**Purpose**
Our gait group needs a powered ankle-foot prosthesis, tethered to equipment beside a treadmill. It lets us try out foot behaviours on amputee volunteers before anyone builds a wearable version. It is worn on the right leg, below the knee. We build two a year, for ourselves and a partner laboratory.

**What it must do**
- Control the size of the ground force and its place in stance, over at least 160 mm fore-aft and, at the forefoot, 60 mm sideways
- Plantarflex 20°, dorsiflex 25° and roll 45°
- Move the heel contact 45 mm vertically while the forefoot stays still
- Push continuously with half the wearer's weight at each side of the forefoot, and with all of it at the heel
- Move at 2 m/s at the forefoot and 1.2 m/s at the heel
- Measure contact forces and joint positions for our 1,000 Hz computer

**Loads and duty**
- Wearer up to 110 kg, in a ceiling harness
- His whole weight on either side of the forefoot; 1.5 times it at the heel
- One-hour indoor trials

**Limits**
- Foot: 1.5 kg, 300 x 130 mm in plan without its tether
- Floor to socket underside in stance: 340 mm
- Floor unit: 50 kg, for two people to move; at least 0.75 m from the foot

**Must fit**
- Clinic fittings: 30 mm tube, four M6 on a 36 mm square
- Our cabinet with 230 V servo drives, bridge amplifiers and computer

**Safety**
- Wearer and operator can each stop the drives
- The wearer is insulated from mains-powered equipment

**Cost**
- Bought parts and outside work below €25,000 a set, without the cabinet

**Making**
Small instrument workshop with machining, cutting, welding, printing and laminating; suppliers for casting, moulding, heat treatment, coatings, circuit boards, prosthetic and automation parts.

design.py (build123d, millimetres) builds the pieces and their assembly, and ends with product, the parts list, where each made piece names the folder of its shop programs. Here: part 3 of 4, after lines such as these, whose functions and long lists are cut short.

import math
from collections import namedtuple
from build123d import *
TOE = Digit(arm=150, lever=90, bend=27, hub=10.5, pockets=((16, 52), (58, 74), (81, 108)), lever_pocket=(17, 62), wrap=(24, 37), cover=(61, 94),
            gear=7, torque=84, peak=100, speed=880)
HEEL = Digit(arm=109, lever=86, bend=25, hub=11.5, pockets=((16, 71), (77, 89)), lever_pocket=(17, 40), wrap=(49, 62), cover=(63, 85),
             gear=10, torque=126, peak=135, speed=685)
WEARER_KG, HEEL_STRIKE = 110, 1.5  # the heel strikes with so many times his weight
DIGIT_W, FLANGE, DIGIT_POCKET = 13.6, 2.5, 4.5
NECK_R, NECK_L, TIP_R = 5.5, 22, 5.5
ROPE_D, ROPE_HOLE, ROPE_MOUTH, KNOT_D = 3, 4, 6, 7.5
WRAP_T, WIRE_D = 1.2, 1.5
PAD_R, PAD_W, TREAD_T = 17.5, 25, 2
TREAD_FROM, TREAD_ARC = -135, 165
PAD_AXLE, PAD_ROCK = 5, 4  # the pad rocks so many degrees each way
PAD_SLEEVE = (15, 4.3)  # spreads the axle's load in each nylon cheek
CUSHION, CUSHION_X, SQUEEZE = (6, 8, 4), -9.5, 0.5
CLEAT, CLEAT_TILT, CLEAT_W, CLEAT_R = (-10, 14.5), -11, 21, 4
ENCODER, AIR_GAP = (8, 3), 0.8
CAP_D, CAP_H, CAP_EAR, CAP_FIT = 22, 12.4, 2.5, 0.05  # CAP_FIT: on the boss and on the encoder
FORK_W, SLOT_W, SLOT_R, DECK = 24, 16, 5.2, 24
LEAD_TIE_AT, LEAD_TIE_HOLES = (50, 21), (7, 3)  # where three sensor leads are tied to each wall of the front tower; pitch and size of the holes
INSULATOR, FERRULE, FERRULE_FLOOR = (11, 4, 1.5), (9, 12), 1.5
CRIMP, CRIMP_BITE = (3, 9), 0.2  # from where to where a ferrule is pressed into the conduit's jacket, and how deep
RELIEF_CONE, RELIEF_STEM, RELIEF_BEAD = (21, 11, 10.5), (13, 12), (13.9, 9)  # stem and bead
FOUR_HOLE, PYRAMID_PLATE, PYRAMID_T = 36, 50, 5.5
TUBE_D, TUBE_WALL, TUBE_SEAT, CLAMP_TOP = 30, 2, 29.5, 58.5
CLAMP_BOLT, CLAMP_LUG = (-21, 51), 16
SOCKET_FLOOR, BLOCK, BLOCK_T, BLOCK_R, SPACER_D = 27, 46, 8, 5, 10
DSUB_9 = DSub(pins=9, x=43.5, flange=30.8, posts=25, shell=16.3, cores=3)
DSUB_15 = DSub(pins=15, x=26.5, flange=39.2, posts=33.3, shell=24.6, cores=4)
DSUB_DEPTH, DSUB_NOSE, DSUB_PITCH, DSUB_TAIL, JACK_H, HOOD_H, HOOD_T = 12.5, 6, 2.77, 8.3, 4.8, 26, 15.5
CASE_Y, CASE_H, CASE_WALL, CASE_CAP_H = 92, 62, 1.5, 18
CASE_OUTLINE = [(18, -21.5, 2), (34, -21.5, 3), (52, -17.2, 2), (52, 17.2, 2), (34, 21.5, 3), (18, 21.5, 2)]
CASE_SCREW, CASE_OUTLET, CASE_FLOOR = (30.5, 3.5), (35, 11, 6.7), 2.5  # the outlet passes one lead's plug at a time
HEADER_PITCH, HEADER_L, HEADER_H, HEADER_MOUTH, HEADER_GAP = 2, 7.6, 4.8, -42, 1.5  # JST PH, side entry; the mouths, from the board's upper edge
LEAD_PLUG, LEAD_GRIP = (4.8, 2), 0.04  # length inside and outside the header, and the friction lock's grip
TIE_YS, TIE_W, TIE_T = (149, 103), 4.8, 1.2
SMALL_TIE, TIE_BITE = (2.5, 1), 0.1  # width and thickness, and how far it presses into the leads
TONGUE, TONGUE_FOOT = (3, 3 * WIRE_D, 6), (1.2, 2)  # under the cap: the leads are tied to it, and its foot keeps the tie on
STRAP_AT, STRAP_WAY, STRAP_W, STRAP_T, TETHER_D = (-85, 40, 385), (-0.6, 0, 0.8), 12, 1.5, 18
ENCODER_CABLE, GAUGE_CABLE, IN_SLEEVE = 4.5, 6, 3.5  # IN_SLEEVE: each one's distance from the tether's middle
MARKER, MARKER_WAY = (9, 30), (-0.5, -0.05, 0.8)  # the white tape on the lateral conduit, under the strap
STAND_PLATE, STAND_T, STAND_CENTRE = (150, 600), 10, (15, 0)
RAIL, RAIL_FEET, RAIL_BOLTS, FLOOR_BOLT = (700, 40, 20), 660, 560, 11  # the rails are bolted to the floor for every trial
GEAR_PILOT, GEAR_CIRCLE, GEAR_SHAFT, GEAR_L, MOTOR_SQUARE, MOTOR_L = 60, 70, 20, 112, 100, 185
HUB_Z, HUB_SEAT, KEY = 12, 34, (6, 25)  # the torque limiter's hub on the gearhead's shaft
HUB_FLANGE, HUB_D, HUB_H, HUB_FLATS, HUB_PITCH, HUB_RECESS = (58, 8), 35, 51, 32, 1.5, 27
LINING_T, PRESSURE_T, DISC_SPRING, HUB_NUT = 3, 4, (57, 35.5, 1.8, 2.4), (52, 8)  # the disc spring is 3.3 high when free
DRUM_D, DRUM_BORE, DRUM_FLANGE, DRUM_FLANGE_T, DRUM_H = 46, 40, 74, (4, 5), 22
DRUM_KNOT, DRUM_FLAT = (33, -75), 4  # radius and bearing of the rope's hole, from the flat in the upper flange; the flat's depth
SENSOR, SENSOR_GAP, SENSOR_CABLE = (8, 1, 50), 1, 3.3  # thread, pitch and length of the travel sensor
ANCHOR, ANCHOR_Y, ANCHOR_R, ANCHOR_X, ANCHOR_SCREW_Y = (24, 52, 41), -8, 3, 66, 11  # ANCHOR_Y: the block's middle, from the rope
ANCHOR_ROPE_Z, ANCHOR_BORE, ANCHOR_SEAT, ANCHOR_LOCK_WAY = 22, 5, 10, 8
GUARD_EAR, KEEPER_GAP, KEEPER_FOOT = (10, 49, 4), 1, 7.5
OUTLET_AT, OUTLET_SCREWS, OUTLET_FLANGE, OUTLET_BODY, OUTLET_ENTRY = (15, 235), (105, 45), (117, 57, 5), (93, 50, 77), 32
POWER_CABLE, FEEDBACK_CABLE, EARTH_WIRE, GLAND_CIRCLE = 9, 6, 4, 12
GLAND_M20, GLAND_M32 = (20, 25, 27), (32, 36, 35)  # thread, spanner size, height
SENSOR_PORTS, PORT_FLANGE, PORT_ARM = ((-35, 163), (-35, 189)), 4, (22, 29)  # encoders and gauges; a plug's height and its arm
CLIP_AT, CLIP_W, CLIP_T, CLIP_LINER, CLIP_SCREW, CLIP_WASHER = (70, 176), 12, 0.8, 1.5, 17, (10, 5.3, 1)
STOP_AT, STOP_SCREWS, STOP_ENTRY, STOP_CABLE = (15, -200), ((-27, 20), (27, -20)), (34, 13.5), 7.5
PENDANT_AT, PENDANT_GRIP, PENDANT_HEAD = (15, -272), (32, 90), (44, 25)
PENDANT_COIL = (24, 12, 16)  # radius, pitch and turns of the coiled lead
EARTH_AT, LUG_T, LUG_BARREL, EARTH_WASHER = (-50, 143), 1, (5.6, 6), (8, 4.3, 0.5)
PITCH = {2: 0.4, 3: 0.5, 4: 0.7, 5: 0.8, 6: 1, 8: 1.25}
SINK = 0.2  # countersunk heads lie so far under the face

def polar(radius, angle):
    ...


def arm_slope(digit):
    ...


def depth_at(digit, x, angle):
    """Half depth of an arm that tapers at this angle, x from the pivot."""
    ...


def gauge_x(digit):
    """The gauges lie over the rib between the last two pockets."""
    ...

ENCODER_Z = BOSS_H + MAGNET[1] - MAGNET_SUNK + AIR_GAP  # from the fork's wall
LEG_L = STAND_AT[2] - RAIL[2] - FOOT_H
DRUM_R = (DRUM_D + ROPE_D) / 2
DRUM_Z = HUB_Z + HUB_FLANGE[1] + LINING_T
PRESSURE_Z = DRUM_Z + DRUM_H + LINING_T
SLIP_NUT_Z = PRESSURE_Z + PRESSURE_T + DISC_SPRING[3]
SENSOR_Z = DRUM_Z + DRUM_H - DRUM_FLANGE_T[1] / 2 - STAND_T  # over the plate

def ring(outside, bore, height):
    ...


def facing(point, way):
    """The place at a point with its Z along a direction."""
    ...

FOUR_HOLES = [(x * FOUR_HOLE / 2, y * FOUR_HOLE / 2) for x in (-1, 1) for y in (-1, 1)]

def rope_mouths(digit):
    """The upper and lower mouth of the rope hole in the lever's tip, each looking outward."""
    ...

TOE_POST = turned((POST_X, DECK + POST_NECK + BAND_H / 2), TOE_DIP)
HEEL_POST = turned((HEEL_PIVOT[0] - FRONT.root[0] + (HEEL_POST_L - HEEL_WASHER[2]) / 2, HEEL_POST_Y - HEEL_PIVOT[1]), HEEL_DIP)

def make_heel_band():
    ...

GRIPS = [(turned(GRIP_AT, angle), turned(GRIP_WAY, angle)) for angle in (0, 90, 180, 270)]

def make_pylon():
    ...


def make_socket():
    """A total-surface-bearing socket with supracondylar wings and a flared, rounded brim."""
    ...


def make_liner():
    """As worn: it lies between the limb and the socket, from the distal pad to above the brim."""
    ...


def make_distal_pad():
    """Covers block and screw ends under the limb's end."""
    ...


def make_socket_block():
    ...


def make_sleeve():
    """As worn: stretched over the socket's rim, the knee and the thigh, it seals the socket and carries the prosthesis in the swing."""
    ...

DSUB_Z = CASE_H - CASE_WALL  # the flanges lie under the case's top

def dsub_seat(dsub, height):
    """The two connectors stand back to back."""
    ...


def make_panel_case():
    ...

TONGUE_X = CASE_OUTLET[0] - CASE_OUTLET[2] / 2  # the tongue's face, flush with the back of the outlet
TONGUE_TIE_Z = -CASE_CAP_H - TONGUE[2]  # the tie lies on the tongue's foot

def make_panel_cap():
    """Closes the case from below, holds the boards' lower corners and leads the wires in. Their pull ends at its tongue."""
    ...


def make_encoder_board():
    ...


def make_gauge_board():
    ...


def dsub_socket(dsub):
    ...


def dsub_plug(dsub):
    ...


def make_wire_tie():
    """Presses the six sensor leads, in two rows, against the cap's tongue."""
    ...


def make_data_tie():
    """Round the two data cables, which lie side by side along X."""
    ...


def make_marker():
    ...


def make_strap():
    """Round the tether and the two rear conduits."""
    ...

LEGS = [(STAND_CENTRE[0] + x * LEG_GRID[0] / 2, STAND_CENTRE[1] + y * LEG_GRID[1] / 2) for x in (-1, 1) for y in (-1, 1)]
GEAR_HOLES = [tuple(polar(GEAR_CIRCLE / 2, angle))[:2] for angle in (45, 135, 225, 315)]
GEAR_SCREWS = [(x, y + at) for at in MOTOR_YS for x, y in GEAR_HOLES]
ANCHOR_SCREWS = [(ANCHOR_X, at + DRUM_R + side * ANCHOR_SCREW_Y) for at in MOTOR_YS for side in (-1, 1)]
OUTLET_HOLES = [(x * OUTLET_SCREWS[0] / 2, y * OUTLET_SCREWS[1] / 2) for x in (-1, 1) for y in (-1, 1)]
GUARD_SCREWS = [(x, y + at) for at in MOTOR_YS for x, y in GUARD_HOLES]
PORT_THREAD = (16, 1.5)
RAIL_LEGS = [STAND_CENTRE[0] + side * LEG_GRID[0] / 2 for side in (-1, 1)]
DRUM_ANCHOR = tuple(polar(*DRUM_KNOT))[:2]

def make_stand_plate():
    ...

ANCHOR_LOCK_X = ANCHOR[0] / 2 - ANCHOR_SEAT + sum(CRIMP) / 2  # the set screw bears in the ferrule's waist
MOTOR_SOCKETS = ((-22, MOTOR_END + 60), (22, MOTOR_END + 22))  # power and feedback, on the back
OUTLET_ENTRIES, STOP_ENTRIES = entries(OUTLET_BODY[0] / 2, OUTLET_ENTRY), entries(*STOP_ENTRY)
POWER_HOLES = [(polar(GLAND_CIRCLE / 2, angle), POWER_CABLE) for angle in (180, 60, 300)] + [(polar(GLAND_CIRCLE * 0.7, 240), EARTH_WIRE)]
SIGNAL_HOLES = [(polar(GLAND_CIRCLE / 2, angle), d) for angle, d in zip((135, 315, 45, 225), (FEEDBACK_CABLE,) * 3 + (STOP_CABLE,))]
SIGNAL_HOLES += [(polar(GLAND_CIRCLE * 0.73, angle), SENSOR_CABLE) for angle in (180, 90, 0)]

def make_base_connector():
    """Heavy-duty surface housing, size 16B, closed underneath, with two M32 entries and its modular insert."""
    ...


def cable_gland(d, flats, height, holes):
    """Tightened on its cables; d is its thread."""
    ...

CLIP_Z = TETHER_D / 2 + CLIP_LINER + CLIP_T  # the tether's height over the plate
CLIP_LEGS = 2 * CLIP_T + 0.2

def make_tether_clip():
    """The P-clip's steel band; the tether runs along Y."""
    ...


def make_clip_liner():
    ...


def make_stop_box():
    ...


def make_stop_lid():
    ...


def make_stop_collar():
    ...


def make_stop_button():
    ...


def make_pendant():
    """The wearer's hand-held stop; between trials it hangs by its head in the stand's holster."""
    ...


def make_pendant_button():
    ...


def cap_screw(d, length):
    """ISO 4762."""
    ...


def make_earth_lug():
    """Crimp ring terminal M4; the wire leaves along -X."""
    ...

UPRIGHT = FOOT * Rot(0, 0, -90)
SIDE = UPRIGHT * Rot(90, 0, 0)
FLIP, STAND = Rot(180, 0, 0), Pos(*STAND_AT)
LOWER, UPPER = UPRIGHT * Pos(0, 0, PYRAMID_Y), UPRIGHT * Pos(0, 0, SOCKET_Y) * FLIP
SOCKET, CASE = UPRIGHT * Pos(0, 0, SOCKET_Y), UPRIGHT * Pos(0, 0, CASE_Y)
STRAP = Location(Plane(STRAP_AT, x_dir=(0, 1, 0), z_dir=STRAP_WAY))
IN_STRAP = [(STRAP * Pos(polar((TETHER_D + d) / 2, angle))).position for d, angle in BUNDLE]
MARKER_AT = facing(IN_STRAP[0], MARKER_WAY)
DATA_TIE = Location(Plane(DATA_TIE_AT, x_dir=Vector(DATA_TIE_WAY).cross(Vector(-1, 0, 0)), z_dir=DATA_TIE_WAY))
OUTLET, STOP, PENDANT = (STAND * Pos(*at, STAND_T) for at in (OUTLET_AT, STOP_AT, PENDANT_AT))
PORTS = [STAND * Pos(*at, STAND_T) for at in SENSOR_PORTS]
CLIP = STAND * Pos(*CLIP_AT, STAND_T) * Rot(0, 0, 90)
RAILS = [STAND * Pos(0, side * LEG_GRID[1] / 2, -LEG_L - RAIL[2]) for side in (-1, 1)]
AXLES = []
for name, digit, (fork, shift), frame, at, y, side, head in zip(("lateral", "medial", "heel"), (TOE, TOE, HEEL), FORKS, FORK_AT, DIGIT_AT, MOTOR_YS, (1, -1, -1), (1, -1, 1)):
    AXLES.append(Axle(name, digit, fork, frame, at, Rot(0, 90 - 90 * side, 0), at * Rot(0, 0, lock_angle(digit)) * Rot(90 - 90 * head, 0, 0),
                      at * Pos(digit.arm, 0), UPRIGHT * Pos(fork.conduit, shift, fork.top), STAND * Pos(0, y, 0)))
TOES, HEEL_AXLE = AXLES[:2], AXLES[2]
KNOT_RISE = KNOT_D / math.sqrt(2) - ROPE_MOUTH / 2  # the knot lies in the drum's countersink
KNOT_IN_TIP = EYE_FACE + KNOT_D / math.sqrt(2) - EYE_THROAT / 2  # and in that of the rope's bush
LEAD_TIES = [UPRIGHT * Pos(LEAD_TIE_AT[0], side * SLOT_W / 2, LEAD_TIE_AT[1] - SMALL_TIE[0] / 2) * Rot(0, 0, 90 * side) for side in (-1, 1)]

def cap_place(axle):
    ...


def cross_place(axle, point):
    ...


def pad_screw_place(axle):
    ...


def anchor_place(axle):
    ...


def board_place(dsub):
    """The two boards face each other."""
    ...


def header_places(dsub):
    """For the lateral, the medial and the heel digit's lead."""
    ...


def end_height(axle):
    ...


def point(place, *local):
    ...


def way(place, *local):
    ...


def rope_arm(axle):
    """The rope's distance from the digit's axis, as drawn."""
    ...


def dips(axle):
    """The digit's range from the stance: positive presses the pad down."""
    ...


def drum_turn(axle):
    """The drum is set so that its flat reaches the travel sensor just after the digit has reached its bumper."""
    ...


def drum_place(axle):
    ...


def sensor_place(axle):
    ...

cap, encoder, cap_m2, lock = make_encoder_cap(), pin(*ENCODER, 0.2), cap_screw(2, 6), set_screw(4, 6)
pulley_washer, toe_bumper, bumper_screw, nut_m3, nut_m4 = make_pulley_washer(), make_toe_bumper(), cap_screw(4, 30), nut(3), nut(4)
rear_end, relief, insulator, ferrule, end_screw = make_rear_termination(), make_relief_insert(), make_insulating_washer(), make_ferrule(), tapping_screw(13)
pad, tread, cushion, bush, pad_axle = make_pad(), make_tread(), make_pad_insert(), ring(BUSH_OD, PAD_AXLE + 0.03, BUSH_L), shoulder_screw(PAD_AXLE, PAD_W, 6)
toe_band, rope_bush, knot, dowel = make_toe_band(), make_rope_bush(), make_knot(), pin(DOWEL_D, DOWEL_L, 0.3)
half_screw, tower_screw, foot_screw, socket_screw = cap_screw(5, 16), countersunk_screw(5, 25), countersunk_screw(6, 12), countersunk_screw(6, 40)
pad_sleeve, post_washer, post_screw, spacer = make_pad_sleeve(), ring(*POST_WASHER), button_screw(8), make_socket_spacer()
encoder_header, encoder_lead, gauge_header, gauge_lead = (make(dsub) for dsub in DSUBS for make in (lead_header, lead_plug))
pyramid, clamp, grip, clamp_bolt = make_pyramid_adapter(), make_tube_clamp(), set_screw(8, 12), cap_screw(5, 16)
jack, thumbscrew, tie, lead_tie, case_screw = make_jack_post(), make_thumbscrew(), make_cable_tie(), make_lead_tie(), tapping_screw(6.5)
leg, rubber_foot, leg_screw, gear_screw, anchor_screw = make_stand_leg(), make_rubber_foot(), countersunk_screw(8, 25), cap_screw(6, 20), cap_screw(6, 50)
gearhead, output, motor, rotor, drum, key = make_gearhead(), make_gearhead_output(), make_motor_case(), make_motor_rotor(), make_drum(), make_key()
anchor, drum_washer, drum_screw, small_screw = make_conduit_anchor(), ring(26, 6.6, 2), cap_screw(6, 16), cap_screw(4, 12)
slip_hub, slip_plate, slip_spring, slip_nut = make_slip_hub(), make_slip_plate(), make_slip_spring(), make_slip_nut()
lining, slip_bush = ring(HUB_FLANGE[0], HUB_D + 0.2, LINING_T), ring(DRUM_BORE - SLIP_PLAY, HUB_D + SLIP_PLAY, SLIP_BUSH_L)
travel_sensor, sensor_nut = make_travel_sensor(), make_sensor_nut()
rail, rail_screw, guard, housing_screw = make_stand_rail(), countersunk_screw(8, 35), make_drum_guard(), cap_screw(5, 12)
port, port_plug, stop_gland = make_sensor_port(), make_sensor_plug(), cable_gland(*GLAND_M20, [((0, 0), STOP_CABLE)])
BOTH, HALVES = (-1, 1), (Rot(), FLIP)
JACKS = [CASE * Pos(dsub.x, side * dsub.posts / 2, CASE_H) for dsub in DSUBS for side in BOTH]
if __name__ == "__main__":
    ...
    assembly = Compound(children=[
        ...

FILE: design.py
        *[a.pad * half * Pos(0, 0, (PAD_SLEEVE[1] - PAD_W) / 2) * pad_sleeve for a in AXLES for half in HALVES],  # Pad sleeve
        *[a.pad * tread for a in AXLES],  # Tread
        *[a.pad * half * Pos(CUSHION_X, NECK_R - SQUEEZE) * Rot(-90, 0, 0) * cushion for a in AXLES for half in HALVES],  # Pad insert
        *[pad_screw_place(a) * Pos(0, 0, -PAD_W / 2) * pad_axle for a in AXLES],  # Pad axle
        *[pad_screw_place(a) * FLIP * Pos(0, 0, PAD_W / 2) * nut_m4 for a in AXLES],  # Pad nut
        *[a.at * toe_band for a in TOES],  # Toe band
        HEEL_AXLE.at * make_heel_band(),  # Heel band-1
        *[place * pyramid for place in (LOWER, UPPER)],  # Pyramid adapter
        *[LOWER * Pos(x, y, PYRAMID_T - SINK) * foot_screw for x, y in FOUR_HOLES],  # Foot screw
        *[UPPER * Pos(x, y, PYRAMID_T - SINK) * socket_screw for x, y in FOUR_HOLES],  # Socket screw
        *[place * clamp for place in (LOWER, UPPER)],  # Tube clamp
        *[place * facing(at + out * 12, out) * grip for place in (LOWER, UPPER) for at, out in GRIPS],  # Alignment screw
        *[place * facing((CLAMP_BOLT[0], -CLAMP_LUG / 2, CLAMP_BOLT[1]), (0, -1, 0)) * clamp_bolt for place in (LOWER, UPPER)],  # Clamp bolt
        LOWER * Pos(0, 0, TUBE_SEAT) * make_pylon(),  # Pylon-1

        SOCKET * make_socket(),  # Socket-1
        SOCKET * Pos(0, 0, SOCKET_FLOOR) * make_socket_block(),  # Socket block-1
        *[SOCKET * Pos(x, y) * spacer for x, y in FOUR_HOLES],  # Socket spacer
        SOCKET * Pos(0, 0, SOCKET_FLOOR + BLOCK_T) * make_distal_pad(),  # Distal pad-1
        SOCKET * make_liner(),  # Liner-1
        SOCKET * make_sleeve(),  # Sleeve-1
        CASE * make_panel_case(),  # Panel case-1
        CASE * make_panel_cap(),  # Panel cap-1
        *[CASE * facing((CASE_SCREW[0], side * CASE_OUTLINE[-1][1], CASE_SCREW[1]), (0, side, 0)) * case_screw for side in BOTH],  # Case screw
        board_place(DSUB_9) * make_encoder_board(),  # Encoder board-1
        board_place(DSUB_15) * make_gauge_board(),  # Gauge board-1
        *[place * encoder_header for place in header_places(DSUB_9)],  # Encoder header
        *[place * gauge_header for place in header_places(DSUB_15)],  # Gauge header
        *[place * encoder_lead for place in header_places(DSUB_9)],  # Encoder lead plug
        *[place * gauge_lead for place in header_places(DSUB_15)],  # Gauge lead plug
        CASE * dsub_seat(DSUB_9, DSUB_Z) * dsub_socket(DSUB_9),  # Encoder socket-1
        CASE * dsub_seat(DSUB_15, DSUB_Z) * dsub_socket(DSUB_15),  # Gauge socket-1
        CASE * dsub_seat(DSUB_9, CASE_H + JACK_H) * dsub_plug(DSUB_9),  # Encoder plug-1
        CASE * dsub_seat(DSUB_15, CASE_H + JACK_H) * dsub_plug(DSUB_15),  # Gauge plug-1
        *[place * jack for place in JACKS],  # Jack post
        *[place * Pos(0, 0, JACK_H + HOOD_H) * thumbscrew for place in JACKS],  # Thumbscrew
        CASE * Pos(TONGUE_X - TONGUE[0], 0, TONGUE_TIE_Z) * make_wire_tie(),  # Wire tie-1
        *[place * lead_tie for place in LEAD_TIES],  # Lead tie
        UPRIGHT * Pos(0, 0, TIE_YS[0]) * tie,  # Upper tie-1
        UPRIGHT * Pos(0, 0, TIE_YS[1]) * tie,  # Lower tie-1
        DATA_TIE * make_data_tie(),  # Data tie-1
        STRAP * make_strap(),  # Strap-1
        MARKER_AT * make_marker(),  # Marker tape-1
        STAND * make_stand_plate(),  # Stand plate-1
        *[STAND * Pos(x, y, -LEG_L) * leg for x, y in LEGS],  # Stand leg
        *[place * rail for place in RAILS],  # Stand rail
        *[place * Pos(x, 0, SINK) * FLIP * rail_screw for place in RAILS for x in RAIL_LEGS],  # Rail screw
        *[place * Pos(side * RAIL_FEET / 2, 0) * rubber_foot for place in RAILS for side in BOTH],  # Rubber foot
        *[STAND * Pos(x, y, STAND_T - SINK) * leg_screw for x, y in LEGS],  # Leg screw
        *[a.motor * gearhead for a in TOES],  # Gearhead
        *[a.motor * output for a in TOES],  # Gearhead output
        *[a.motor * motor for a in TOES],  # Motor
        *[a.motor * rotor for a in TOES],  # Motor rotor
        HEEL_AXLE.motor * gearhead,  # Heel gearhead-1
        HEEL_AXLE.motor * output,  # Heel gearhead output-1
        HEEL_AXLE.motor * motor,  # Heel motor-1
        HEEL_AXLE.motor * rotor,  # Heel motor rotor-1
        *[STAND * Pos(x, y, STAND_T) * gear_screw for x, y in GEAR_SCREWS],  # Gearhead screw
        *[a.motor * Pos(GEAR_SHAFT / 2 - 3.5, 0, HUB_Z + HUB_SEAT / 2) * Rot(0, 90, 0) * key for a in AXLES],  # Key
        *[a.motor * Pos(0, 0, HUB_Z) * slip_hub for a in AXLES],  # Slip hub
        *[a.motor * Pos(0, 0, HUB_Z + HUB_SEAT) * drum_washer for a in AXLES],  # Drum washer
        *[a.motor * Pos(0, 0, HUB_Z + HUB_SEAT + 2) * drum_screw for a in AXLES],  # Drum screw
        *[a.motor * Pos(0, 0, z - LINING_T) * lining for a in AXLES for z in (DRUM_Z, PRESSURE_Z)],  # Slip lining
        *[a.motor * Pos(0, 0, DRUM_Z) * slip_bush for a in AXLES],  # Slip bush
        *[drum_place(a) * drum for a in AXLES],  # Drum
        *[a.motor * Pos(0, 0, PRESSURE_Z) * slip_plate for a in AXLES],  # Slip plate
        *[a.motor * Pos(0, 0, PRESSURE_Z + PRESSURE_T) * slip_spring for a in AXLES],  # Slip spring
        *[a.motor * Pos(0, 0, SLIP_NUT_Z) * slip_nut for a in AXLES],  # Slip nut
        *[drum_place(a) * Pos(*DRUM_ANCHOR, DRUM_H + KNOT_RISE) * knot for a in AXLES],  # Knot
        *[anchor_place(a) * anchor for a in AXLES],  # Conduit anchor
        *[STAND * Pos(x, y, STAND_T + ANCHOR[2]) * anchor_screw for x, y in ANCHOR_SCREWS],  # Anchor screw
        *[anchor_place(a) * facing((ANCHOR[0] / 2 - ANCHOR_SEAT, 0, ANCHOR_ROPE_Z), (1, 0, 0)) * ferrule for a in AXLES],  # Ferrule
        *[anchor_place(a) * Pos(ANCHOR_LOCK_X, 0, ANCHOR_ROPE_Z + FERRULE[0] / 2 - CRIMP_BITE + 6) * lock for a in AXLES],  # Set screw
        *[sensor_place(a) * travel_sensor for a in AXLES],  # Travel sensor
        *[anchor_place(a) * facing((ANCHOR[0] / 2, -DRUM_R, SENSOR_Z), (1, 0, 0)) * sensor_nut for a in AXLES],  # Sensor nut
        *[a.motor * Pos(0, 0, STAND_T) * guard for a in AXLES],  # Drum guard
        *[STAND * Pos(x, y, STAND_T + GUARD_EAR[2]) * small_screw for x, y in GUARD_SCREWS],  # Guard screw
        OUTLET * make_base_connector(),  # Base connector-1
        *[OUTLET * Pos(x, y, OUTLET_FLANGE[2]) * housing_screw for x, y in OUTLET_HOLES],  # Housing screw
        OUTLET * OUTLET_ENTRIES[0] * cable_gland(*GLAND_M32, POWER_HOLES),  # Power gland-1
        OUTLET * OUTLET_ENTRIES[1] * cable_gland(*GLAND_M32, SIGNAL_HOLES),  # Signal gland-1
        *[place * port for place in PORTS],  # Sensor port
        *[place * Pos(0, 0, PORT_FLANGE) * port_plug for place in PORTS],  # Sensor plug
        CLIP * make_tether_clip(),  # Tether clip-1
        CLIP * make_clip_liner(),  # Clip liner-1
        CLIP * Pos(CLIP_SCREW, 0, CLIP_LEGS) * ring(*CLIP_WASHER),  # Clip washer-1
        CLIP * Pos(CLIP_SCREW, 0, CLIP_LEGS + CLIP_WASHER[2]) * housing_screw,  # Clip screw-1
        STOP * make_stop_box(),  # Stop box-1
        *[STOP * entry * stop_gland for entry in STOP_ENTRIES],  # Cable gland
        STOP * make_stop_lid(),  # Stop lid-1
        STOP * make_stop_collar(),  # Stop collar-1
        STOP * make_stop_button(),  # Stop button-1
        *[STOP * Pos(x, y, 2.5) * small_screw for x, y in STOP_SCREWS],  # Stand screw
        PENDANT * make_pendant(),  # Pendant-1
        PENDANT * make_pendant_button(),  # Pendant button-1
        STAND * Pos(*EARTH_AT, STAND_T) * make_earth_lug(),  # Earth lug-1
        STAND * Pos(*EARTH_AT, STAND_T + LUG_T) * ring(*EARTH_WASHER),  # Earth washer-1
        STAND * Pos(*EARTH_AT, STAND_T + LUG_T + EARTH_WASHER[2]) * cap_screw(4, 10),  # Earth screw-1
    ])

    FORWARD, UP, RIGHT = way(SIDE, 1, 0, 0), way(SIDE, 0, 1, 0), way(SIDE, 0, 0, 1)
    BACK, DOWN, LEFT = way(SIDE, -1, 0, 0), way(SIDE, 0, -1, 0), way(SIDE, 0, 0, -1)
    FORK_NAMES, DIGIT_NAMES = ("Right half-1", "Left half-1", "Front tower-1"), ("Forefoot digit-1", "Forefoot digit-2", "Heel digit-1")
    END_NAMES, BUMPER_NAMES = ("Rear termination-1", "Rear termination-2", "Front termination-1"), ("Toe bumper-1", "Toe bumper-2", "Heel bumper-1")
    BAND_NAMES = ("Toe band-1", "Toe band-2", "Heel band-1")
    COVER_NAMES = (("Toe cover-1", "Toe cover-2"), ("Toe cover-3", "Toe cover-4"), ("Heel cover-1", "Heel cover-2"))
    STOP_STATION = "emergency stop station 68 x 68, 40 mm head, 2 NC"
    HAND_STOP, P_CLIP = "hand-held emergency stop pendant, 30 mm head, 2 NC, with its coiled cable 3.2 m", "rubber-lined steel cable clamp 18 x 12, long legs, M5"
    WRAP_NAMES = ("Wire wrap-1", "Wire wrap-2", "Heel wire wrap-1")
    Gearmotor = namedtuple("Gearmotor", "gearhead output motor rotor")
    GEARMOTORS = (*[Gearmotor(f"Gearhead-{n}", f"Gearhead output-{n}", f"Motor-{n}", f"Motor rotor-{n}") for n in (1, 2)],
                  Gearmotor("Heel gearhead-1", "Heel gearhead output-1", "Heel motor-1", "Heel motor rotor-1"))

    def of(name, k, each=1):
        """The copies of a piece that belong to the k-th of its places."""
        return [f"{name}-{k * each + n + 1}" for n in range(each)]

    def one(name, k):
        return f"{name}-{k + 1}"

    def made(folder, material, finish):
        return {"folder": folder, "material": material, "finish": finish}

    def bought(name, material, finish, grams, *threads):
        return {"bought": name, "material": material, "finish": finish, "grams": grams, **({"threads": list(threads)} if threads else {})}

    def thread(male, d, start, end, pitch=None):
        return {"male": male, "d": d, "pitch": pitch or PITCH[d], "from": list(start), "to": list(end)}

    def entry_threads(places, d, wall):
        return [thread(False, d, point(place, 0, 0, 0), point(place, 0, 0, -wall), 1.5) for place in places]

    def gearmotor(digit, gearhead, output, motor, rotor):
        name = f"AC servo gearmotor 2 kW 230 V, 4.8 N m at 4000 rpm, with encoder, thermal protector and planetary gearbox {digit.gear}:1"
        return {motor: bought(name, "steel, copper and aluminium", "black paint", 5300), rotor: bought(name, "steel and magnets", "bright steel", 1800),
                gearhead: bought(name, "steel and aluminium", "grey paint", 2000, *[thread(False, 6, (x, y, 0), (x, y, -14)) for x, y in GEAR_HOLES]),
                output: bought(name, "steel", "bright steel", 900, thread(False, 6, (0, 0, HUB_Z + HUB_SEAT - 0.5), (0, 0, HUB_Z + HUB_SEAT - 18.5)))}

    def put(copies, direction, travel):
        return {"put": [copies] if isinstance(copies, str) else list(copies), "from": direction, "travel": travel}

    def group(name, *steps):
        return {"group": name, "steps": list(steps)}

    def cable(d, finish, points):
        return {"d": d, "finish": finish, "through": points}

    def on(body, place, at, direction=None):
        return [body, point(place, *at)] + ([way(place, *direction)] if direction else [])

    def free(*points):
        return [["frame", list(p)] for p in points]

    # Each conduit rises from its tower and leaves to the wearer's right in one wide arc, which ends level with its anchor and in line with it.
    IN_MARKER = [point(MARKER_AT, 0, 0, side * MARKER[1] / 2) for side in BOTH]
    ARCS = (((-41, 56, 245), (-60, 39, 315), *IN_MARKER, (-137, 23, 456), (-186, 23, 530), (-265, 32, 626), (-372, 50, 704), (-525, 75, 747), (-800, 114, 754)),
            ((30, 64, 220), (6, 60, 263), (-45, 56, 330), IN_STRAP[1], (-120, 51, 452), (-157, 48, 530), (-225, 43, 632), (-345, 34, 713), (-520, 28, 749), (-800, 25, 754)),
            ((-6, -141, 214), (-22, -141, 265), (-54, -138, 338), (-98, -133, 420), (-156, -127, 512), (-245, -118, 620), (-368, -107, 705), (-530, -95, 746), (-800, -83, 754)))

    def conduit_way(k, a):
        return [
            on("frame", a.end, (0, 0, INSULATOR[2] + FERRULE_FLOOR), (0, 0, 1)), on("frame", a.end, (0, 0, end_height(a) + RELIEF_CONE[2]), (0, 0, 1)), *free(*ARCS[k]),
            on("frame", anchor_place(a), (ANCHOR[0] / 2 + 4, 0, ANCHOR_ROPE_Z), (-1, 0, 0)),
            on("frame", anchor_place(a), (ANCHOR[0] / 2 - ANCHOR_SEAT + FERRULE_FLOOR, 0, ANCHOR_ROPE_Z), (-1, 0, 0))]

    def rope(k, a):
        """From the knot in the lever's tip, past the pulley, through the conduit, and two turns round the drum to its knot."""
        (top, out), (under, _) = rope_mouths(a.digit)
        start, flange, drum_body = STAND_T + ANCHOR_ROPE_Z, DRUM_H - DRUM_FLANGE_T[1], a.name + " drum"
        wound = 720 + (drum_turn(a) + DRUM_KNOT[1] + 90) % 360 - 180 - math.degrees(math.acos(DRUM_R / DRUM_KNOT[0]))
        rise = DRUM_Z + flange - ROPE_D / 2 - 0.3 - start
        coils = [on(drum_body, a.motor * Rot(0, 0, wound * n / 16), (0, DRUM_R + 0.1, start + rise * n / 16), (-1, 0, 0.02)) for n in range(1, 17)]
        return cable(ROPE_D, "#d9cf9c plastic", [
            on(a.name, a.at, under + out * -KNOT_IN_TIP, out), on(a.name, a.at, top, out), on("frame", a.frame, (a.fork.conduit, a.fork.pulley[1]), (0, 1, 0)), *conduit_way(k, a),
            on("frame", a.motor, (0, DRUM_R, start), (-1, 0, 0)), *coils,
            *[on(drum_body, drum_place(a), (*DRUM_ANCHOR, z), (0, 0, 1)) for z in (flange, DRUM_H)]])

    def to_panel(k, dsub):
        """The last stretch of a sensor wire: through the tie on the front tower's wall, the tie on the cap's tongue and the cap, to its plug."""
        encoder, pressed = dsub is DSUB_9, (WIRE_D - TIE_BITE) / 2
        side, slot = (-1, 1, -1 if encoder else 1)[k], 1 if k == 2 else -1 if encoder else 0
        return [*[on("frame", UPRIGHT, (LEAD_TIE_AT[0] + slot * WIRE_D, side * (FORK_W / 2 + pressed), LEAD_TIE_AT[1] + z), (0, 0, 1)) for z in (-3, 10)],
                *[on("frame", CASE, (TONGUE_X + pressed + WIRE_D * encoder, (-1, 1, 0)[k] * WIRE_D, z), (0, 0, 1)) for z in (TONGUE_TIE_Z - TONGUE_FOOT[1], 4 - CASE_CAP_H)],
                on("frame", header_places(dsub)[k], (0, -LEAD_PLUG[1], HEADER_H / 2), (0, 1, 0))]

    def encoder_wire(k, a):
        side = 1 if a.name == "medial" else -1
        path = () if a.digit is HEEL else ((10, side * 15.5, 18.5), (26, side * 14.5, 15), (41, side * 13, 11))
        return cable(WIRE_D, "black rubber", [*[on("frame", cap_place(a), (0, y, ENCODER_Z + ENCODER[1] / 2), (0, 1, 0)) for y in (ENCODER[0] / 2, CAP_D / 2)],
                                              *[on("frame", UPRIGHT, p) for p in path], *to_panel(k, DSUB_9)])

    def gauge_wires(k, a):
        """The upper gauge's leads go round the digit inside the cover. The bridge's wire runs underneath and through the wrap; a slack loop at the hub leads to the tower's tie."""
        side, x, under = -1 if a.name == "lateral" else 1, gauge_x(a.digit), lambda x: -depth_at(a.digit, x, arm_slope(a.digit))
        held = [(x - 3, under(x - 3) - 1.05), *[(at, under(at) - (WIRE_D - TIE_BITE) / 2) for at in (a.digit.wrap[1] + 1, a.digit.wrap[0] - 1)]]
        path = ((32, 7, -31), (43, 20, -24), (42, 20, -8), (48, 15, 5)) if a.digit is HEEL else (
            (10, side * 33, -16), (8, side * 24, -16), (15, side * 19, -9), (22, side * 17.5, 0), (32, side * 15.5, 5.5), (44, side * 13, 8.5))
        leads = [(x, up * (y - under(x)), z) for up, order in ((1, 1), (-1, -1)) for y, z in ((0.55, 2), (1.2, 5.8), (-1, DIGIT_W / 2 + 0.65))[::order]]
        return [cable(0.6, "copper", [on(a.name, a.at, p, (0, -1, 0) if p[2] > DIGIT_W / 2 else None) for p in leads]),
                cable(WIRE_D, "black rubber", [*[on(a.name, a.at, p, polar(1, 180 + arm_slope(a.digit))) for p in held],
                                               *[on("frame", UPRIGHT, p) for p in path], *to_panel(k, DSUB_15)])]

    def through_gland(place, height, at=(0, 0)):
        """From outside into a box."""
        return [on("frame", place, (*tuple(at)[:2], z), (0, 0, -1)) for z in (height + 3, -10)]

    def to_outlet(side, hole, loop):
        """Up past the plate's edge, and round a loop into one of the base connector's glands."""
        place, (at, _) = OUTLET * OUTLET_ENTRIES[side], (POWER_HOLES, SIGNAL_HOLES)[side][hole]
        x, y, z = point(place, at.X, at.Y, GLAND_M32[2] + loop)
        return [["frame", [x, y, z - loop], [0, 0, 1]], *through_gland(place, GLAND_M32[2], at)]

    def motor_cables(k, a):
        """Power goes up the back of the stand; feedback goes round the last motor and up the front; the travel sensor's lead runs under the front edge."""
        (power_y, power_z), (signal_y, signal_z) = MOTOR_SOCKETS
        power, signal = 46 + 12 * k, 24 + 8 * k
        return [cable(POWER_CABLE, "#d8681c plastic", [
                    on("frame", a.motor, (-70, power_y, power_z), (-1, 0, 0)), on("frame", a.motor, (-67 - power, power_y + power, power_z + 8), (0, 1, 0.2)),
                    on("frame", STAND, (-67 - power, OUTLET_AT[1] - 35, -150), (0, 1, 1.4)), *to_outlet(0, k, power)]),
                cable(FEEDBACK_CABLE, "#2f7d3b plastic", [
                    on("frame", a.motor, (-70, signal_y, signal_z), (-1, 0, 0)), on("frame", a.motor, (-70 - signal, signal_y + signal, signal_z), (0, 1, 0)),
                    on("frame", STAND, (-70 - signal, OUTLET_AT[1] - 50, signal_z), (0, 1, 0)), on("frame", STAND, (-30, OUTLET_AT[1] - 4 + 8 * k, signal_z + 30 - 8 * k), (1, 0, 0.8)),
                    *to_outlet(1, k, (46, 36, 46)[k])]),
                cable(SENSOR_CABLE, "black rubber", [
                    on("frame", sensor_place(a), (0, 0, SENSOR[2]), (0, 0, 1)), on("frame", a.motor, (108 + 5 * k, 4, 15), (0, 0.2, -1)),
                    on("frame", a.motor, (108 + 5 * k, 45, -25), (0, 1, 0)), on("frame", STAND, (108 + 5 * k, OUTLET_AT[1] - 50, -25), (0, 1, 0)), *to_outlet(1, 4 + k, (22, 58, 22)[k])])]

    def pendant_lead():
        """3.2 m long, most of it coiled. It hangs outside the stand's leg, so that it comes away with the pendant."""
        (radius, pitch, turns), top = PENDANT_COIL, STAND * Pos(PENDANT_AT[0] + 20, PENDANT_AT[1] - 70, -220)
        coil = [on("frame", top * Rot(0, 0, 45 * n), (-radius, 0, -pitch * n / 8), (0, -radius, -pitch / 2 / math.pi)) for n in range(8 * turns + 3)]
        return cable(STOP_CABLE, "grey plastic", [
            on("frame", PENDANT, (0, 0, -PENDANT_GRIP[1] - 20), (0, 0, -1)), *coil, *[on("frame", top, (x, y, -pitch * turns + z)) for x, y, z in ((60, -15, -5), (88, 45, 70))],
            on("frame", STAND, (114, STOP_AT[1], -12), (0, 0, 1)), *through_gland(STOP * STOP_ENTRIES[1], GLAND_M20[2])])

    def from_plug(dsub):
        return on("frame", CASE, (dsub.x, 0, CASE_H + JACK_H + HOOD_H + 14), (0, 0, 1))

    def in_data_tie(x):
        return on("frame", DATA_TIE, (x, 0, 0), (0, 0, 1))

    def to_port(k):
        """Out of the tether's sleeve, behind the clip, to a plug of its own."""
        return [on("frame", CLIP, (BOTH[k] * IN_SLEEVE, 12, CLIP_Z), (0, 1, 0)), on("frame", PORTS[k], (PORT_ARM[1], 0, PORT_FLANGE + PORT_ARM[0]), (-1, 0, 0))]

    TETHER = ((-52, 36, 335), STRAP_AT, (-132, 42, 419), (-237, 42, 468), (-321, 44, 532), (-450, 72, 585), (-570, 100, 510), (-665, 120, 345), (-778, 140, 280),
              (-890, 157, 365), (-975, 168, 590), (-1050, 174, 708), point(CLIP, 0, -25, CLIP_Z))

    def in_tether(points, shift=0):
        """The two data cables lie side by side in the sleeve."""
        return free(*[(x, y + shift, z) for x, y, z in points])

    def axle_steps(k, a):
        """Fits out a fork with its digit. The front tower is screwed to the bridge before its digit goes in, a frame half afterwards."""
        fork_name, digit_name, name = FORK_NAMES[k], DIGIT_NAMES[k], a.name
        head, cap_side = way(cross_place(a, (0, 0)), 0, 0, 1), way(cap_place(a), 0, 0, 1)
        pad_head, outward, upper, lower = way(pad_screw_place(a), 0, 0, 1), way(a.at, 1, 0, 0), way(a.at, 0, 1, 0), way(a.at, 0, -1, 0)
        bearings = [put([one("Joint bearing", 2 * k + n), one("Joint needles", 2 * k + n)], side, 12) for n, side in enumerate((cap_side, head))]
        inserts = [{"put": [copy], "path": [list(Vector(side) * 4), list(Vector(outward) * -15)]} for copy, side in zip(of("Pad insert", k, 2), (lower, upper))]
        both_sides = lambda piece, first=1: [put(copy, way(a.at, 0, 0, side), 7) for copy, side in zip(of(piece, k, 2), (first, -first))]
        keepers = [put("Heel post washer-1", BACK, 8), put("Heel post-1", BACK, 18)] if a.digit is HEEL else [put(of("Post washer", k), UP, 5), put(of("Post screw", k), UP, 12)]
        units = [
            group(name + " cap", {"put": of("Encoder cap", k)}, put(of("Encoder", k), head, 12)),
            group(name + " end", {"put": [END_NAMES[k]]}, put(of("Ferrule", k), DOWN, 20), put(of("Insulating washer", k), DOWN, 5), put(of("Relief insert", k), UP, 15)),
            group(name + " pulley", {"put": of("Pulley", k)}, put(one("Pulley washer", 2 * k + 1), cap_side, 5),
                  put(of("Pulley bearing", k) + of("Pulley needles", k), head, 16), put(one("Pulley washer", 2 * k), head, 5)),
            group(name + " pad", {"put": of("Pad", k)}, put(of("Tread", k), way(a.at, *polar(1, TREAD_FROM + TREAD_ARC / 2)), 25), *both_sides("Pad sleeve", -1), *inserts),
            group(name + " digit", {"put": [digit_name]}, *both_sides("Pad bush"), put(of("Rope bush", k), way(a.at, *rope_mouths(a.digit)[1][1]), 14),
                  *[put(copy, side, 16) for pair in (of("Strain gauge", k, 2), COVER_NAMES[k]) for copy, side in zip(pair, (upper, lower))],
                  {"put": [WRAP_NAMES[k]], "in_place": "wound"},
                  put(f"@{name} pad", outward, 25), put(of("Pad axle", k), pad_head, 34), put(of("Pad nut", k), list(-Vector(pad_head)), 8),
                  *both_sides("Thrust washer")),
            group(name + " shaft", {"put": of("Joint shaft", k)}, put(of("Magnet", k), cap_side, 6))]
        fork = [{"put": [fork_name]}, *bearings, put(f"@{name} cap", cap_side, 10), put(of("Cap screw", k, 2), cap_side, 14),
                put(f"@{name} end", UP, 10), put(of("Termination screw", k, 2), DOWN, 60),
                put(f"@{name} pulley", DOWN, 30), put(of("Pulley axle", k), head, 32), put(of("Pulley nut", k), cap_side, 8),
                put(BUMPER_NAMES[k], DOWN, 40), put(of("Bumper screw", k), head, 32), put(of("Bumper nut", k), cap_side, 8)]
        digit = [put(f"@{name} digit", DOWN, 60), put(f"@{name} shaft", head, 40), put(of("Set screw", k), way(a.shaft, 1, 0, 0), 30), {"put": of("Knot", k), "in_place": "tied"}]
        if a.digit is HEEL:
            mount = [group(name + " fork", *fork), put(f"@{name} fork", DOWN, 12), put(of("Tower screw", 0, 2), DOWN, 45), *digit]
        else:
            mount = [group(name + " fork", *fork, *digit), {"put": [f"@{name} fork"], "path": [list(Vector(DOWN) * 9), list(Vector(head) * 40)]}, put(of("Half screw", k, 3), UP, 20)]
        return [*units, *mount, {"put": [BAND_NAMES[k]], "in_place": "opened"}, *keepers]

    def clamp_steps(k, place):
        return [*[put(copy, way(place, *out), 16) for copy, (_, out) in zip(of("Alignment screw", k, 4), GRIPS)], put(of("Clamp bolt", k), way(place, 0, -1, 0), 20)]

    def motor_steps(k, a):
        top = [0, 0, 1]
        limiter = [one("Slip lining", 2 * k), one("Slip bush", k), one("Drum", k), one("Slip lining", 2 * k + 1), one("Slip plate", k), one("Slip spring", k), one("Slip nut", k)]
        return [put(GEARMOTORS[k], [0, 0, -1], 50), put(of("Gearhead screw", k, 4), top, 25),
                put(of("Key", k), [1, 0, 0], 8), put(of("Slip hub", k), top, 36), put(of("Drum washer", k), top, 20), put(of("Drum screw", k), top, 35),
                *[put(copy, top, 45) for copy in limiter],
                put(of("Conduit anchor", k), top, 10), put(of("Anchor screw", k, 2), top, 55), put(of("Ferrule", k + 3), [1, 0, 0], 14), put(of("Set screw", k + 3), top, 18),
                put(of("Travel sensor", k), [1, 0, 0], 45), put(of("Sensor nut", k), [1, 0, 0], 14),
                {"put": of("Knot", k + 3), "in_place": "tied"}, put(of("Drum guard", k), top, 60), put(of("Guard screw", k, 2), top, 65)]

    ALLOY, NYLON, EACH, SENSORS = "aluminium 7075-T6", "PA12", list(enumerate(AXLES)), ("Encoder", "Gauge")
    product = {
        "name": "Tethered three-digit ankle-foot prosthesis emulator",
        "yearly": 2,
        "pieces": {
            "Bridge": made("bridge", ALLOY, "aluminium"),
            "Right half": made("right_half", ALLOY, "aluminium"),
            "Left half": made("left_half", ALLOY, "aluminium"),
            "Front tower": made("front_tower", ALLOY, "aluminium"),
            "Forefoot digit": made("forefoot_digit", ALLOY, "aluminium"),
            "Heel digit": made("heel_digit", ALLOY, "aluminium"),
            "Joint shaft": made("joint_shaft", "bearing steel 100Cr6", "blackened steel"),
            "Thrust washer": made("thrust_washer", "PA6", "white plastic"),
            "Pulley": made("pulley", "aluminium 6061-T6", "aluminium"),
            "Pulley washer": made("pulley_washer", "acetal (POM)", "white plastic"),
            "Toe bumper": made("toe_bumper", ALLOY, "aluminium"),
            "Heel bumper": made("heel_bumper", ALLOY, "aluminium"),
            "Encoder cap": made("encoder_cap", NYLON, "#2a2a2c plastic"),
            "Rear termination": made("rear_termination", NYLON, "#2a2c2b plastic"),
            "Front termination": made("front_termination", NYLON, "#2a2c2b plastic"),
            "Relief insert": made("relief_insert", "TPU", "#dcdcd6 plastic"),
            "Insulating washer": made("insulating_washer", "acetal (POM)", "white plastic"),
            "Ferrule": {**made("ferrule", "stainless steel 304", "stainless steel"), "set": True},
            "Rope bush": made("rope_bush", "stainless steel 303", "stainless steel"),
            "Toe cover": made("toe_cover", NYLON, "#45423f plastic"),
            "Heel cover": made("heel_cover", NYLON, "#45423f plastic"),
            "Pad": made("pad", NYLON, "#353437 plastic"),
            "Pad sleeve": made("pad_sleeve", ALLOY, "#202022 anodised aluminium"),
            "Tread": made("tread", "rubber NR", "black rubber"),
            "Pad insert": made("pad_insert", "rubber NR", "black rubber"),
            "Pylon": made("pylon", ALLOY, "#202022 anodised aluminium"),
            "Socket": made("socket", NYLON, "#c2ac12 paint"),
            "Socket block": made("socket_block", "aluminium 6061-T6", "aluminium"),
            "Socket spacer": made("socket_spacer", ALLOY, "aluminium"),
            "Distal pad": made("distal_pad", "foam", "#d8d2c4 plastic"),
            "Panel case": made("panel_case", NYLON, "#242426 plastic"),
            "Panel cap": made("panel_cap", NYLON, "#242426 plastic"),
            "Encoder board": made("encoder_board", "FR4", "green plastic"),
            "Gauge board": made("gauge_board", "FR4", "green plastic"),
            "Stand plate": made("stand_plate", "aluminium 6061-T6", "aluminium"),
            "Stand leg": made("stand_leg", "aluminium 6061-T6", "aluminium"),
            "Stand rail": made("stand_rail", "aluminium 6061-T6", "aluminium"),
            "Drum guard": made("drum_guard", NYLON, "#2a2a2c plastic"),
            "Drum": made("drum", "steel C45", "blackened steel"),
            "Conduit anchor": made("conduit_anchor", "aluminium 6061-T6", "aluminium"),
            "Joint bearing": bought("drawn cup needle bearing HK0810, 8 x 12 x 10", "case-hardened sheet steel", "bright steel", 1.65),
            "Joint needles": bought("drawn cup needle bearing HK0810, 8 x 12 x 10", "bearing steel 100Cr6 needles in a steel cage", "bright steel", 1.35),
            "Pulley bearing": bought("drawn cup needle bearing HK0408, 4 x 8 x 8", "case-hardened sheet steel", "bright steel", 0.9),
            "Pulley needles": bought("drawn cup needle bearing HK0408, 4 x 8 x 8", "bearing steel 100Cr6 needles in a steel cage", "bright steel", 0.7),
            "Pad bush": bought("wrapped composite bush 5 x 7 x 5", "steel, lined with bronze and PTFE", "bright steel", 0.71),
            "Pulley axle": bought("shoulder screw 4 x 24, short thread M3 x 5, hardened 58 HRC and ground", "hardened steel", "bright steel", 3.4, thread(True, 3, (0, 0, 0), (0, 0, -5))),
            "Pad axle": bought("shoulder screw 5 x 25, short thread M4 x 6, 12.9", "alloy steel 12.9", "bright steel", 6.3, thread(True, 4, (0, 0, 0), (0, 0, -6))),
            "Heel post": bought("shoulder screw 5 x 10, short thread M4 x 6, 12.9", "alloy steel 12.9", "bright steel", 3.9, thread(True, 4, (0, 0, 0), (0, 0, -6))),
            "Heel post washer": bought("large or penny washer ISO7093 M5, 15 x 1, zinc steel", "mild steel", "zinc steel", 1.21),
            "Post washer": bought("large or penny washer M4, 16 x 1.2, zinc steel", "mild steel", "zinc steel", 1.76),
            "Encoder": bought("miniature magnetic rotary encoder 8 x 3, analog output, 5 V 26 mA", "aluminium", "aluminium", 0.5),
            "Magnet": {"bought": "MAGNET 4x2"},  # magnetised across its diameter
            "Strain gauge": bought("dual-grid foil strain gauge, 2 x 350 ohm", "polyimide", "#b8641c plastic", 0.02),
            "Toe band": bought("latex rubber band 7 x 3.5, free length 75", "rubber NR", "#d6bd84 plastic", 6.5),
            "Heel band": bought("latex rubber band 7 x 3.5, free length 35", "rubber NR", "#d6bd84 plastic", 3.3),
            "Wire wrap": bought("self-fusing tape 13 mm", "rubber EPDM", "black rubber", 1.4),

            "Heel wire wrap": bought("self-fusing tape 13 mm", "rubber EPDM", "black rubber", 1.3),
            "Knot": bought("stopper knot of the liquid-crystal polymer rope, 3 mm", "rope", "#d9cf9c plastic", 0.3),
            "Pyramid adapter": bought("prosthetic four-hole male pyramid adapter, titanium", "titanium", "#8d8b88 steel", 85),
            "Tube clamp": bought("prosthetic tube clamp adapter 30 mm with pyramid receiver", "aluminium", "#242427 paint", 56,
                                 *[thread(False, 8, at + out * 5, at + out * 12.5) for at, out in GRIPS],
                                 thread(False, 5, (CLAMP_BOLT[0], 0.75, CLAMP_BOLT[1]), (CLAMP_BOLT[0], CLAMP_LUG / 2, CLAMP_BOLT[1]))),
            "Sleeve": bought("prosthetic suspension sleeve, neoprene 3 mm, 280 long, free bore 95 to 125", "rubber CR", "#161617 plastic", 220),
            "Liner": bought("prosthetic cushion liner, silicone gel 3 mm, size 28, trimmed above the brim", "silicone", "#b9b4ae plastic", 220),
            "Encoder header": bought("keyed header JST S3B-PH-K, 3 pins, side entry", "PA66", "white plastic", 0.2),
            "Gauge header": bought("keyed header JST S4B-PH-K, 4 pins, side entry", "PA66", "white plastic", 0.25),
            "Encoder lead plug": bought("keyed plug JST PHR-3, with crimp contacts", "PA66", "white plastic", 0.18),
            "Gauge lead plug": bought("keyed plug JST PHR-4, with crimp contacts", "PA66", "white plastic", 0.23),
            "Encoder socket": bought("D-sub socket, 9 pins, solder cups, M3 flange nuts", "steel and PBT", "bright steel", 6, *[thread(False, 3, (0, y * DSUB_9.posts / 2, 0), (0, y * DSUB_9.posts / 2, -4)) for y in BOTH]),
            "Gauge socket": bought("D-sub socket, 15 pins, solder cups, M3 flange nuts", "steel and PBT", "bright steel", 8, *[thread(False, 3, (0, y * DSUB_15.posts / 2, 0), (0, y * DSUB_15.posts / 2, -4)) for y in BOTH]),
            "Encoder plug": bought("moulded D-sub plug, 9 pins, on a shielded cable", "PVC", "#2c2c2f plastic", 20),
            "Gauge plug": bought("moulded D-sub plug, 15 pins, on a shielded cable", "PVC", "#2c2c2f plastic", 26),
            "Jack post": bought("D-sub jack post M3", "brass", "nickel", 0.9, thread(True, 3, (0, 0, 0), (0, 0, -6)), thread(False, 3, (0, 0, JACK_H), (0, 0, 0.7))),
            "Thumbscrew": bought("D-sub thumbscrew M3 x 29", "steel", "nickel", 3.6, thread(True, 3, (0, 0, -HOOD_H + 1), (0, 0, -HOOD_H - 3))),
            "Upper tie": bought("cable tie 4.8 x 250, nylon, 220 N, yellow", "PA6", "#b5b23a plastic", 1.3),
            "Lower tie": bought("cable tie 4.8 x 250, nylon, 220 N, black", "PA6", "#242426 plastic", 1.3),
            "Wire tie": bought("cable tie 2.5 x 100, nylon, 80 N, black", "PA6", "#242426 plastic", 0.1),
            "Lead tie": bought("cable tie 2.5 x 100, nylon, 80 N, black", "PA6", "#242426 plastic", 0.1),
            "Data tie": bought("cable tie 4.8 x 200, nylon, 220 N, yellow", "PA6", "#b5b23a plastic", 0.4),
            "Marker tape": bought("cloth marking tape 28 mm", "fabric", "#d8d6d8 plastic", 0.5),
            "Strap": bought("hook-and-loop cable strap 12 mm", "fabric", "#b01826 plastic", 1.5),
            **gearmotor(TOE, "Gearhead", "Gearhead output", "Motor", "Motor rotor"),
            **gearmotor(HEEL, "Heel gearhead", "Heel gearhead output", "Heel motor", "Heel motor rotor"),
            # The parts of a friction torque limiter, size 58, 20 to 100 N m. It is set to slip at 47 N m (1,900 N in the rope) for the forefoot and at 58 N m (2,350 N) for the heel.
            "Slip hub": bought("torque limiter hub 58, bore 20 with keyway, thread M35 x 1.5", "steel C45", "blackened steel", 320,
                               thread(True, HUB_D, (0, 0, PRESSURE_Z + PRESSURE_T - HUB_Z), (0, 0, HUB_H), HUB_PITCH)),
            "Slip lining": bought("torque limiter friction lining 58 x 35 x 3, friction 0.35", "phenolic laminate", "#5a4a3a plastic", 9),
            "Slip bush": bought("torque limiter bush 35 x 40 x 21.5, oiled", "sintered bronze", "bronze", 42),
            "Slip plate": bought("torque limiter pressure plate 58 x 4", "steel C45", "blackened steel", 54),
            "Slip spring": bought("torque limiter disc spring 57 x 35.5 x 1.8, free height 3.3", "spring steel", "blackened steel", 22),
            "Slip nut": bought("torque limiter adjusting nut M35 x 1.5, self-locking", "steel", "blackened steel", 70, thread(False, HUB_D, (0, 0, 0), (0, 0, HUB_NUT[1]), HUB_PITCH)),
            "Travel sensor": bought("inductive proximity sensor M8 x 1 x 50, flush, 2 mm, PNP NO, 24 V 100 mA, with its cable", "stainless steel and PBT", "stainless steel", 12,
                                    thread(True, SENSOR[0], (0, 0, 0), (0, 0, SENSOR[2]), SENSOR[1])),
            "Sensor nut": bought("thin hexagon nut M8 x 1, 13 across flats", "brass", "nickel", 3.2, thread(False, SENSOR[0], (0, 0, 0), (0, 0, 4), SENSOR[1])),
            "Key": bought("parallel key DIN6885 A 6 x 6 x 25, steel C45", "steel C45", "bright steel", 6.7),
            "Drum washer": bought("shaft end washer 6.6 x 26 x 2", "steel", "zinc steel", 7.8),
            "Rubber foot": bought("rubber foot with stud 30 x 15, M8 x 20, 40 kg", "rubber NR", "black rubber", 24, thread(True, 8, (0, 0, 0), (0, 0, 20))),
            "Base connector": bought("heavy-duty modular connector 16B, closed surface housing with two M32 entries, IP65, 400 V 16 A and signal modules", "aluminium", "grey paint", 420,
                                     *entry_threads(OUTLET_ENTRIES, GLAND_M32[0], 6)),
            "Power gland": bought("cable gland M32 x 1.5 with a seal for four cables, nylon, IP68", "PA6", "grey plastic", 34, thread(True, 32, (0, 0, 0), (0, 0, -8), 1.5)),
            "Signal gland": bought("cable gland M32 x 1.5 with a seal for seven cables, nylon, IP68", "PA6", "grey plastic", 34, thread(True, 32, (0, 0, 0), (0, 0, -8), 1.5)),
            "Sensor port": bought("bulkhead feed-through M12 A, 12 pins, shielded, M16 x 1.5, 30 V 1.5 A", "brass", "nickel", 28,
                                  thread(True, PORT_THREAD[0], (0, 0, 0), (0, 0, -15), PORT_THREAD[1]), thread(False, 12, (0, 0, PORT_FLANGE), (0, 0, -5), 1)),
            "Sensor plug": bought("moulded angled plug M12 A, 12 pins, on a shielded cable", "TPU and brass", "black plastic", 16, thread(True, 12, (0, 0, 0), (0, 0, -8), 1)),
            "Tether clip": bought(P_CLIP, "zinc steel", "zinc steel", 7.3),
            "Clip liner": {**bought(P_CLIP, "rubber", "black rubber", 1.9), "flexible": True},
            "Pendant": bought(HAND_STOP, "ABS", "yellow plastic", 90),
            "Pendant button": bought(HAND_STOP, "PA6", "red plastic", 9),
            "Earth lug": bought("crimp ring terminal M4, 4-6 mm2", "copper, tinned", "tin", 1.3),
            "Earth washer": bought("toothed lock washer M4, DIN 6798", "spring steel", "zinc steel", 0.14),
            "Stop box": bought(STOP_STATION, "ABS", "grey plastic", 71, *entry_threads(STOP_ENTRIES, GLAND_M20[0], 2.5)),
            "Cable gland": bought("cable gland M20 x 1.5, cable 7 to 13 mm, nylon, IP68", "PA6", "grey plastic", 13, thread(True, 20, (0, 0, 0), (0, 0, -8), 1.5)),
            "Stop lid": bought(STOP_STATION, "ABS", "yellow plastic", 40),
            "Stop collar": bought(STOP_STATION, "PA6", "black plastic", 14),
            "Stop button": bought(STOP_STATION, "PA6", "red plastic", 14),
            # Every screw in a tapped hole is set with medium threadlocker.
            **{name: {"bought": size} for name, size in {
                "Dowel": "ISO2338 3x12", "Half screw": "ISO4762 M5x16", "Tower screw": "ISO10642 M5x25", "Cap screw": "ISO4762 M2x6", "Pulley nut": "ISO10511 M3",
                "Bumper screw": "ISO4762 M4x30", "Bumper nut": "ISO10511 M4", "Termination screw": "TAPPING 2.2x13", "Set screw": "ISO4026 M4x6", "Pad nut": "ISO10511 M4",
                "Foot screw": "ISO10642 M6x12", "Socket screw": "ISO10642 M6x40", "Alignment screw": "ISO4026 M8x12", "Clamp bolt": "ISO4762 M5x16",
                "Case screw": "TAPPING 2.2x6.5", "Leg screw": "ISO10642 M8x25", "Gearhead screw": "ISO4762 M6x20", "Drum screw": "ISO4762 M6x16",
                "Anchor screw": "ISO4762 M6x50", "Stand screw": "ISO4762 M4x12", "Earth screw": "ISO4762 M4x10", "Post screw": "ISO7380 M4x8",
                "Rail screw": "ISO10642 M8x35", "Guard screw": "ISO4762 M4x12", "Housing screw": "ISO4762 M5x12", "Clip screw": "ISO4762 M5x12", "Clip washer": "ISO7089 M5"}.items()},
        },
        "bodies": {
            "frame": ["Bridge-1"],
            **{a.name: [DIGIT_NAMES[k], BAND_NAMES[k], *COVER_NAMES[k], WRAP_NAMES[k],
                        *[one(name, k) for name in ("Joint shaft", "Magnet", "Set screw", "Rope bush", "Knot")],
                        *[copy for name in ("Joint needles", "Thrust washer", "Strain gauge", "Pad bush") for copy in of(name, k, 2)]] for k, a in EACH},
            **{a.name + " pad": [*[one(name, k) for name in ("Pad", "Tread", "Pad axle", "Pad nut")], *of("Pad insert", k, 2), *of("Pad sleeve", k, 2)] for k, a in EACH},
            **{a.name + " pulley": [one("Pulley", k), one("Pulley bearing", k), *of("Pulley washer", k, 2)] for k, a in EACH},
            **{a.name + " drum": [*[one(name, k) for name in ("Drum", "Key", "Drum washer", "Drum screw", "Slip hub", "Slip bush", "Slip plate", "Slip spring", "Slip nut")],
                                  *of("Slip lining", k, 2), GEARMOTORS[k].output, one("Knot", k + 3)] for k, a in EACH},
            **{a.name + " rotor": [GEARMOTORS[k].rotor] for k, a in EACH},
        },
        "joins": [
            *[[copy, "Bridge-1", "press"] for copy in of("Dowel", 0, 6)],
            *[[copy, FORK_NAMES[k], "press"] for k, _ in EACH for copy in of("Joint bearing", k, 2)],
            *[[one(a, k), one(b, k), how] for k, _ in EACH for a, b, how in (("Pulley bearing", "Pulley", "press"), ("Encoder", "Encoder cap", "glue"),
                                                                             ("Magnet", "Joint shaft", "glue"), ("Tread", "Pad", "glue"))],
            *[[one("Rope bush", k), DIGIT_NAMES[k], "glue"] for k, _ in EACH],
            *[[copy, one(b, k), how] for k, _ in EACH for a, b, how in (("Pulley washer", "Pulley", "press"), ("Pad sleeve", "Pad", "glue")) for copy in of(a, k, 2)],
            *[[one("Relief insert", k), END_NAMES[k], "snap"] for k, _ in EACH],
            *[[copy, DIGIT_NAMES[k], how] for k, _ in EACH for name, how in (("Strain gauge", "glue"), ("Thrust washer", "glue"), ("Pad bush", "press")) for copy in of(name, k, 2)],
            *[[copy, DIGIT_NAMES[k], "snap"] for k, _ in EACH for copy in COVER_NAMES[k]],
            *[[WRAP_NAMES[k], DIGIT_NAMES[k], "tie"] for k, _ in EACH],  # the tape is wound on and fuses to itself
            ["Wire tie-1", "Panel cap-1", "tie"], *[[copy, "Front tower-1", "tie"] for copy in of("Lead tie", 0, 2)],
            *[[copy, "Pylon-1", "clamp"] for copy in of("Tube clamp", 0, 2)],
            ["Sleeve-1", "Socket-1", "press"],  # it holds by its own stretch
            *[[tie_name, held, "tie"] for tie_name in ("Upper tie-1", "Lower tie-1") for held in ("Pylon-1", "Panel case-1")],
            ["Socket block-1", "Socket-1", "glue"], ["Distal pad-1", "Socket-1", "glue"],  # they seal the socket's floor
            *[[copy, f"{name} board-1", "solder"] for name in SENSORS for copy in (f"{name} socket-1", *of(f"{name} header", 0, 3))],
            *[[one(f"{name} lead plug", k), one(f"{name} header", k), "press"] for name in SENSORS for k, _ in EACH],
            ["Pendant-1", "Stand plate-1", "rests"], ["Liner-1", "Distal pad-1", "rests"],
        ],
        "joints": [joint for k, a in EACH for joint in (
            {"name": a.name, "type": "hinge", "on": "frame", "moves": a.name, "at": point(a.at, 0, 0, 0), "axis": way(a.at, 0, 0, -1), "range": dips(a)},
            {"name": a.name + " pad", "type": "hinge", "on": a.name, "moves": a.name + " pad", "at": point(a.pad, 0, 0, 0), "axis": way(a.at, 0, 0, -1),
             "range": [-PAD_ROCK, PAD_ROCK], "holds_by": [one("Pad insert", 2 * k), DIGIT_NAMES[k]]},
            {"name": a.name + " pulley", "type": "hinge", "on": "frame", "moves": a.name + " pulley", "at": point(a.frame, *a.fork.pulley), "axis": way(a.at, 0, 0, 1)},
            *[{"name": f"{a.name} {part}", "type": "hinge", "on": "frame", "moves": f"{a.name} {part}", "at": point(a.motor, 0, 0, 0), "axis": [0, 0, 1]} for part in ("drum", "rotor")])],
        "stops": [stop for k, a in EACH for stop in (
            *[{"joint": a.name, "at": at, "between": [DIGIT_NAMES[k], other]} for at, other in zip(dips(a), (FORK_NAMES[k], BUMPER_NAMES[k]))],
            *[{"joint": a.name + " pad", "at": at, "between": [one("Pad", k), DIGIT_NAMES[k]]} for at in (-PAD_ROCK, PAD_ROCK)])],
        # The ratio is that of the stance; it changes by a twentieth up to the bumper. The rope also turns its pulley
        "couples": [couple for k, a in EACH for couple in (
            {"follows": a.name + " drum", "drive": a.name, "ratio": round(rope_arm(a) / DRUM_R, 2), "cable": True},
            {"follows": a.name + " rotor", "drive": a.name + " drum", "ratio": a.digit.gear, "between": [GEARMOTORS[k].rotor, GEARMOTORS[k].output], "unit": True})],
        # 4.8 N m through the gearheads (95%; 7:1 for the forefoot, 10:1 for the heel) pull 1,300 and 1,860 N at the drums. The conduits are PTFE-lined (friction 0.1 at most),
        # and bend by up to 130 degrees to the forefoot and by 100 to the heel: 1,030 and 1,560 N arrive. On rope arms of at least 82 and 81 mm (up to the bumpers)
        # they give 84 and 126 N m, and in the stance 112 and 140 N m at the drives' current limits. In an overrun the drum slips, and the rotor's energy goes into the linings.
        # A rope only presses its pad down, and the band lifts it
        "drives": [{"joint": a.name, "by": [GEARMOTORS[k].motor, GEARMOTORS[k].rotor], "rated": a.digit.torque, "peak": a.digit.peak,
                    "speed": a.digit.speed, "brake": False} for k, a in EACH],
        # The heel takes the whole wearer at heel strike, and the two forefoot pads share him at push-off. The pads are round, so the load passes through their axles.
        "tools": [{"on": one("Pad", k), "at": list(a.pad.position), "payload_kg": WEARER_KG if a.digit is HEEL else WEARER_KG / 2} for k, a in EACH],
        "springs": [{"copy": BAND_NAMES[k], "from": ["frame", point(a.at, *(HEEL_POST if a.digit is HEEL else TOE_POST))], "to": [a.name + " pad", point(a.pad, *CLEAT)]} for k, a in EACH],
        "bends": [[copy, DIGIT_NAMES[k]] for k, _ in EACH for copy in of("Pad insert", k, 2)],
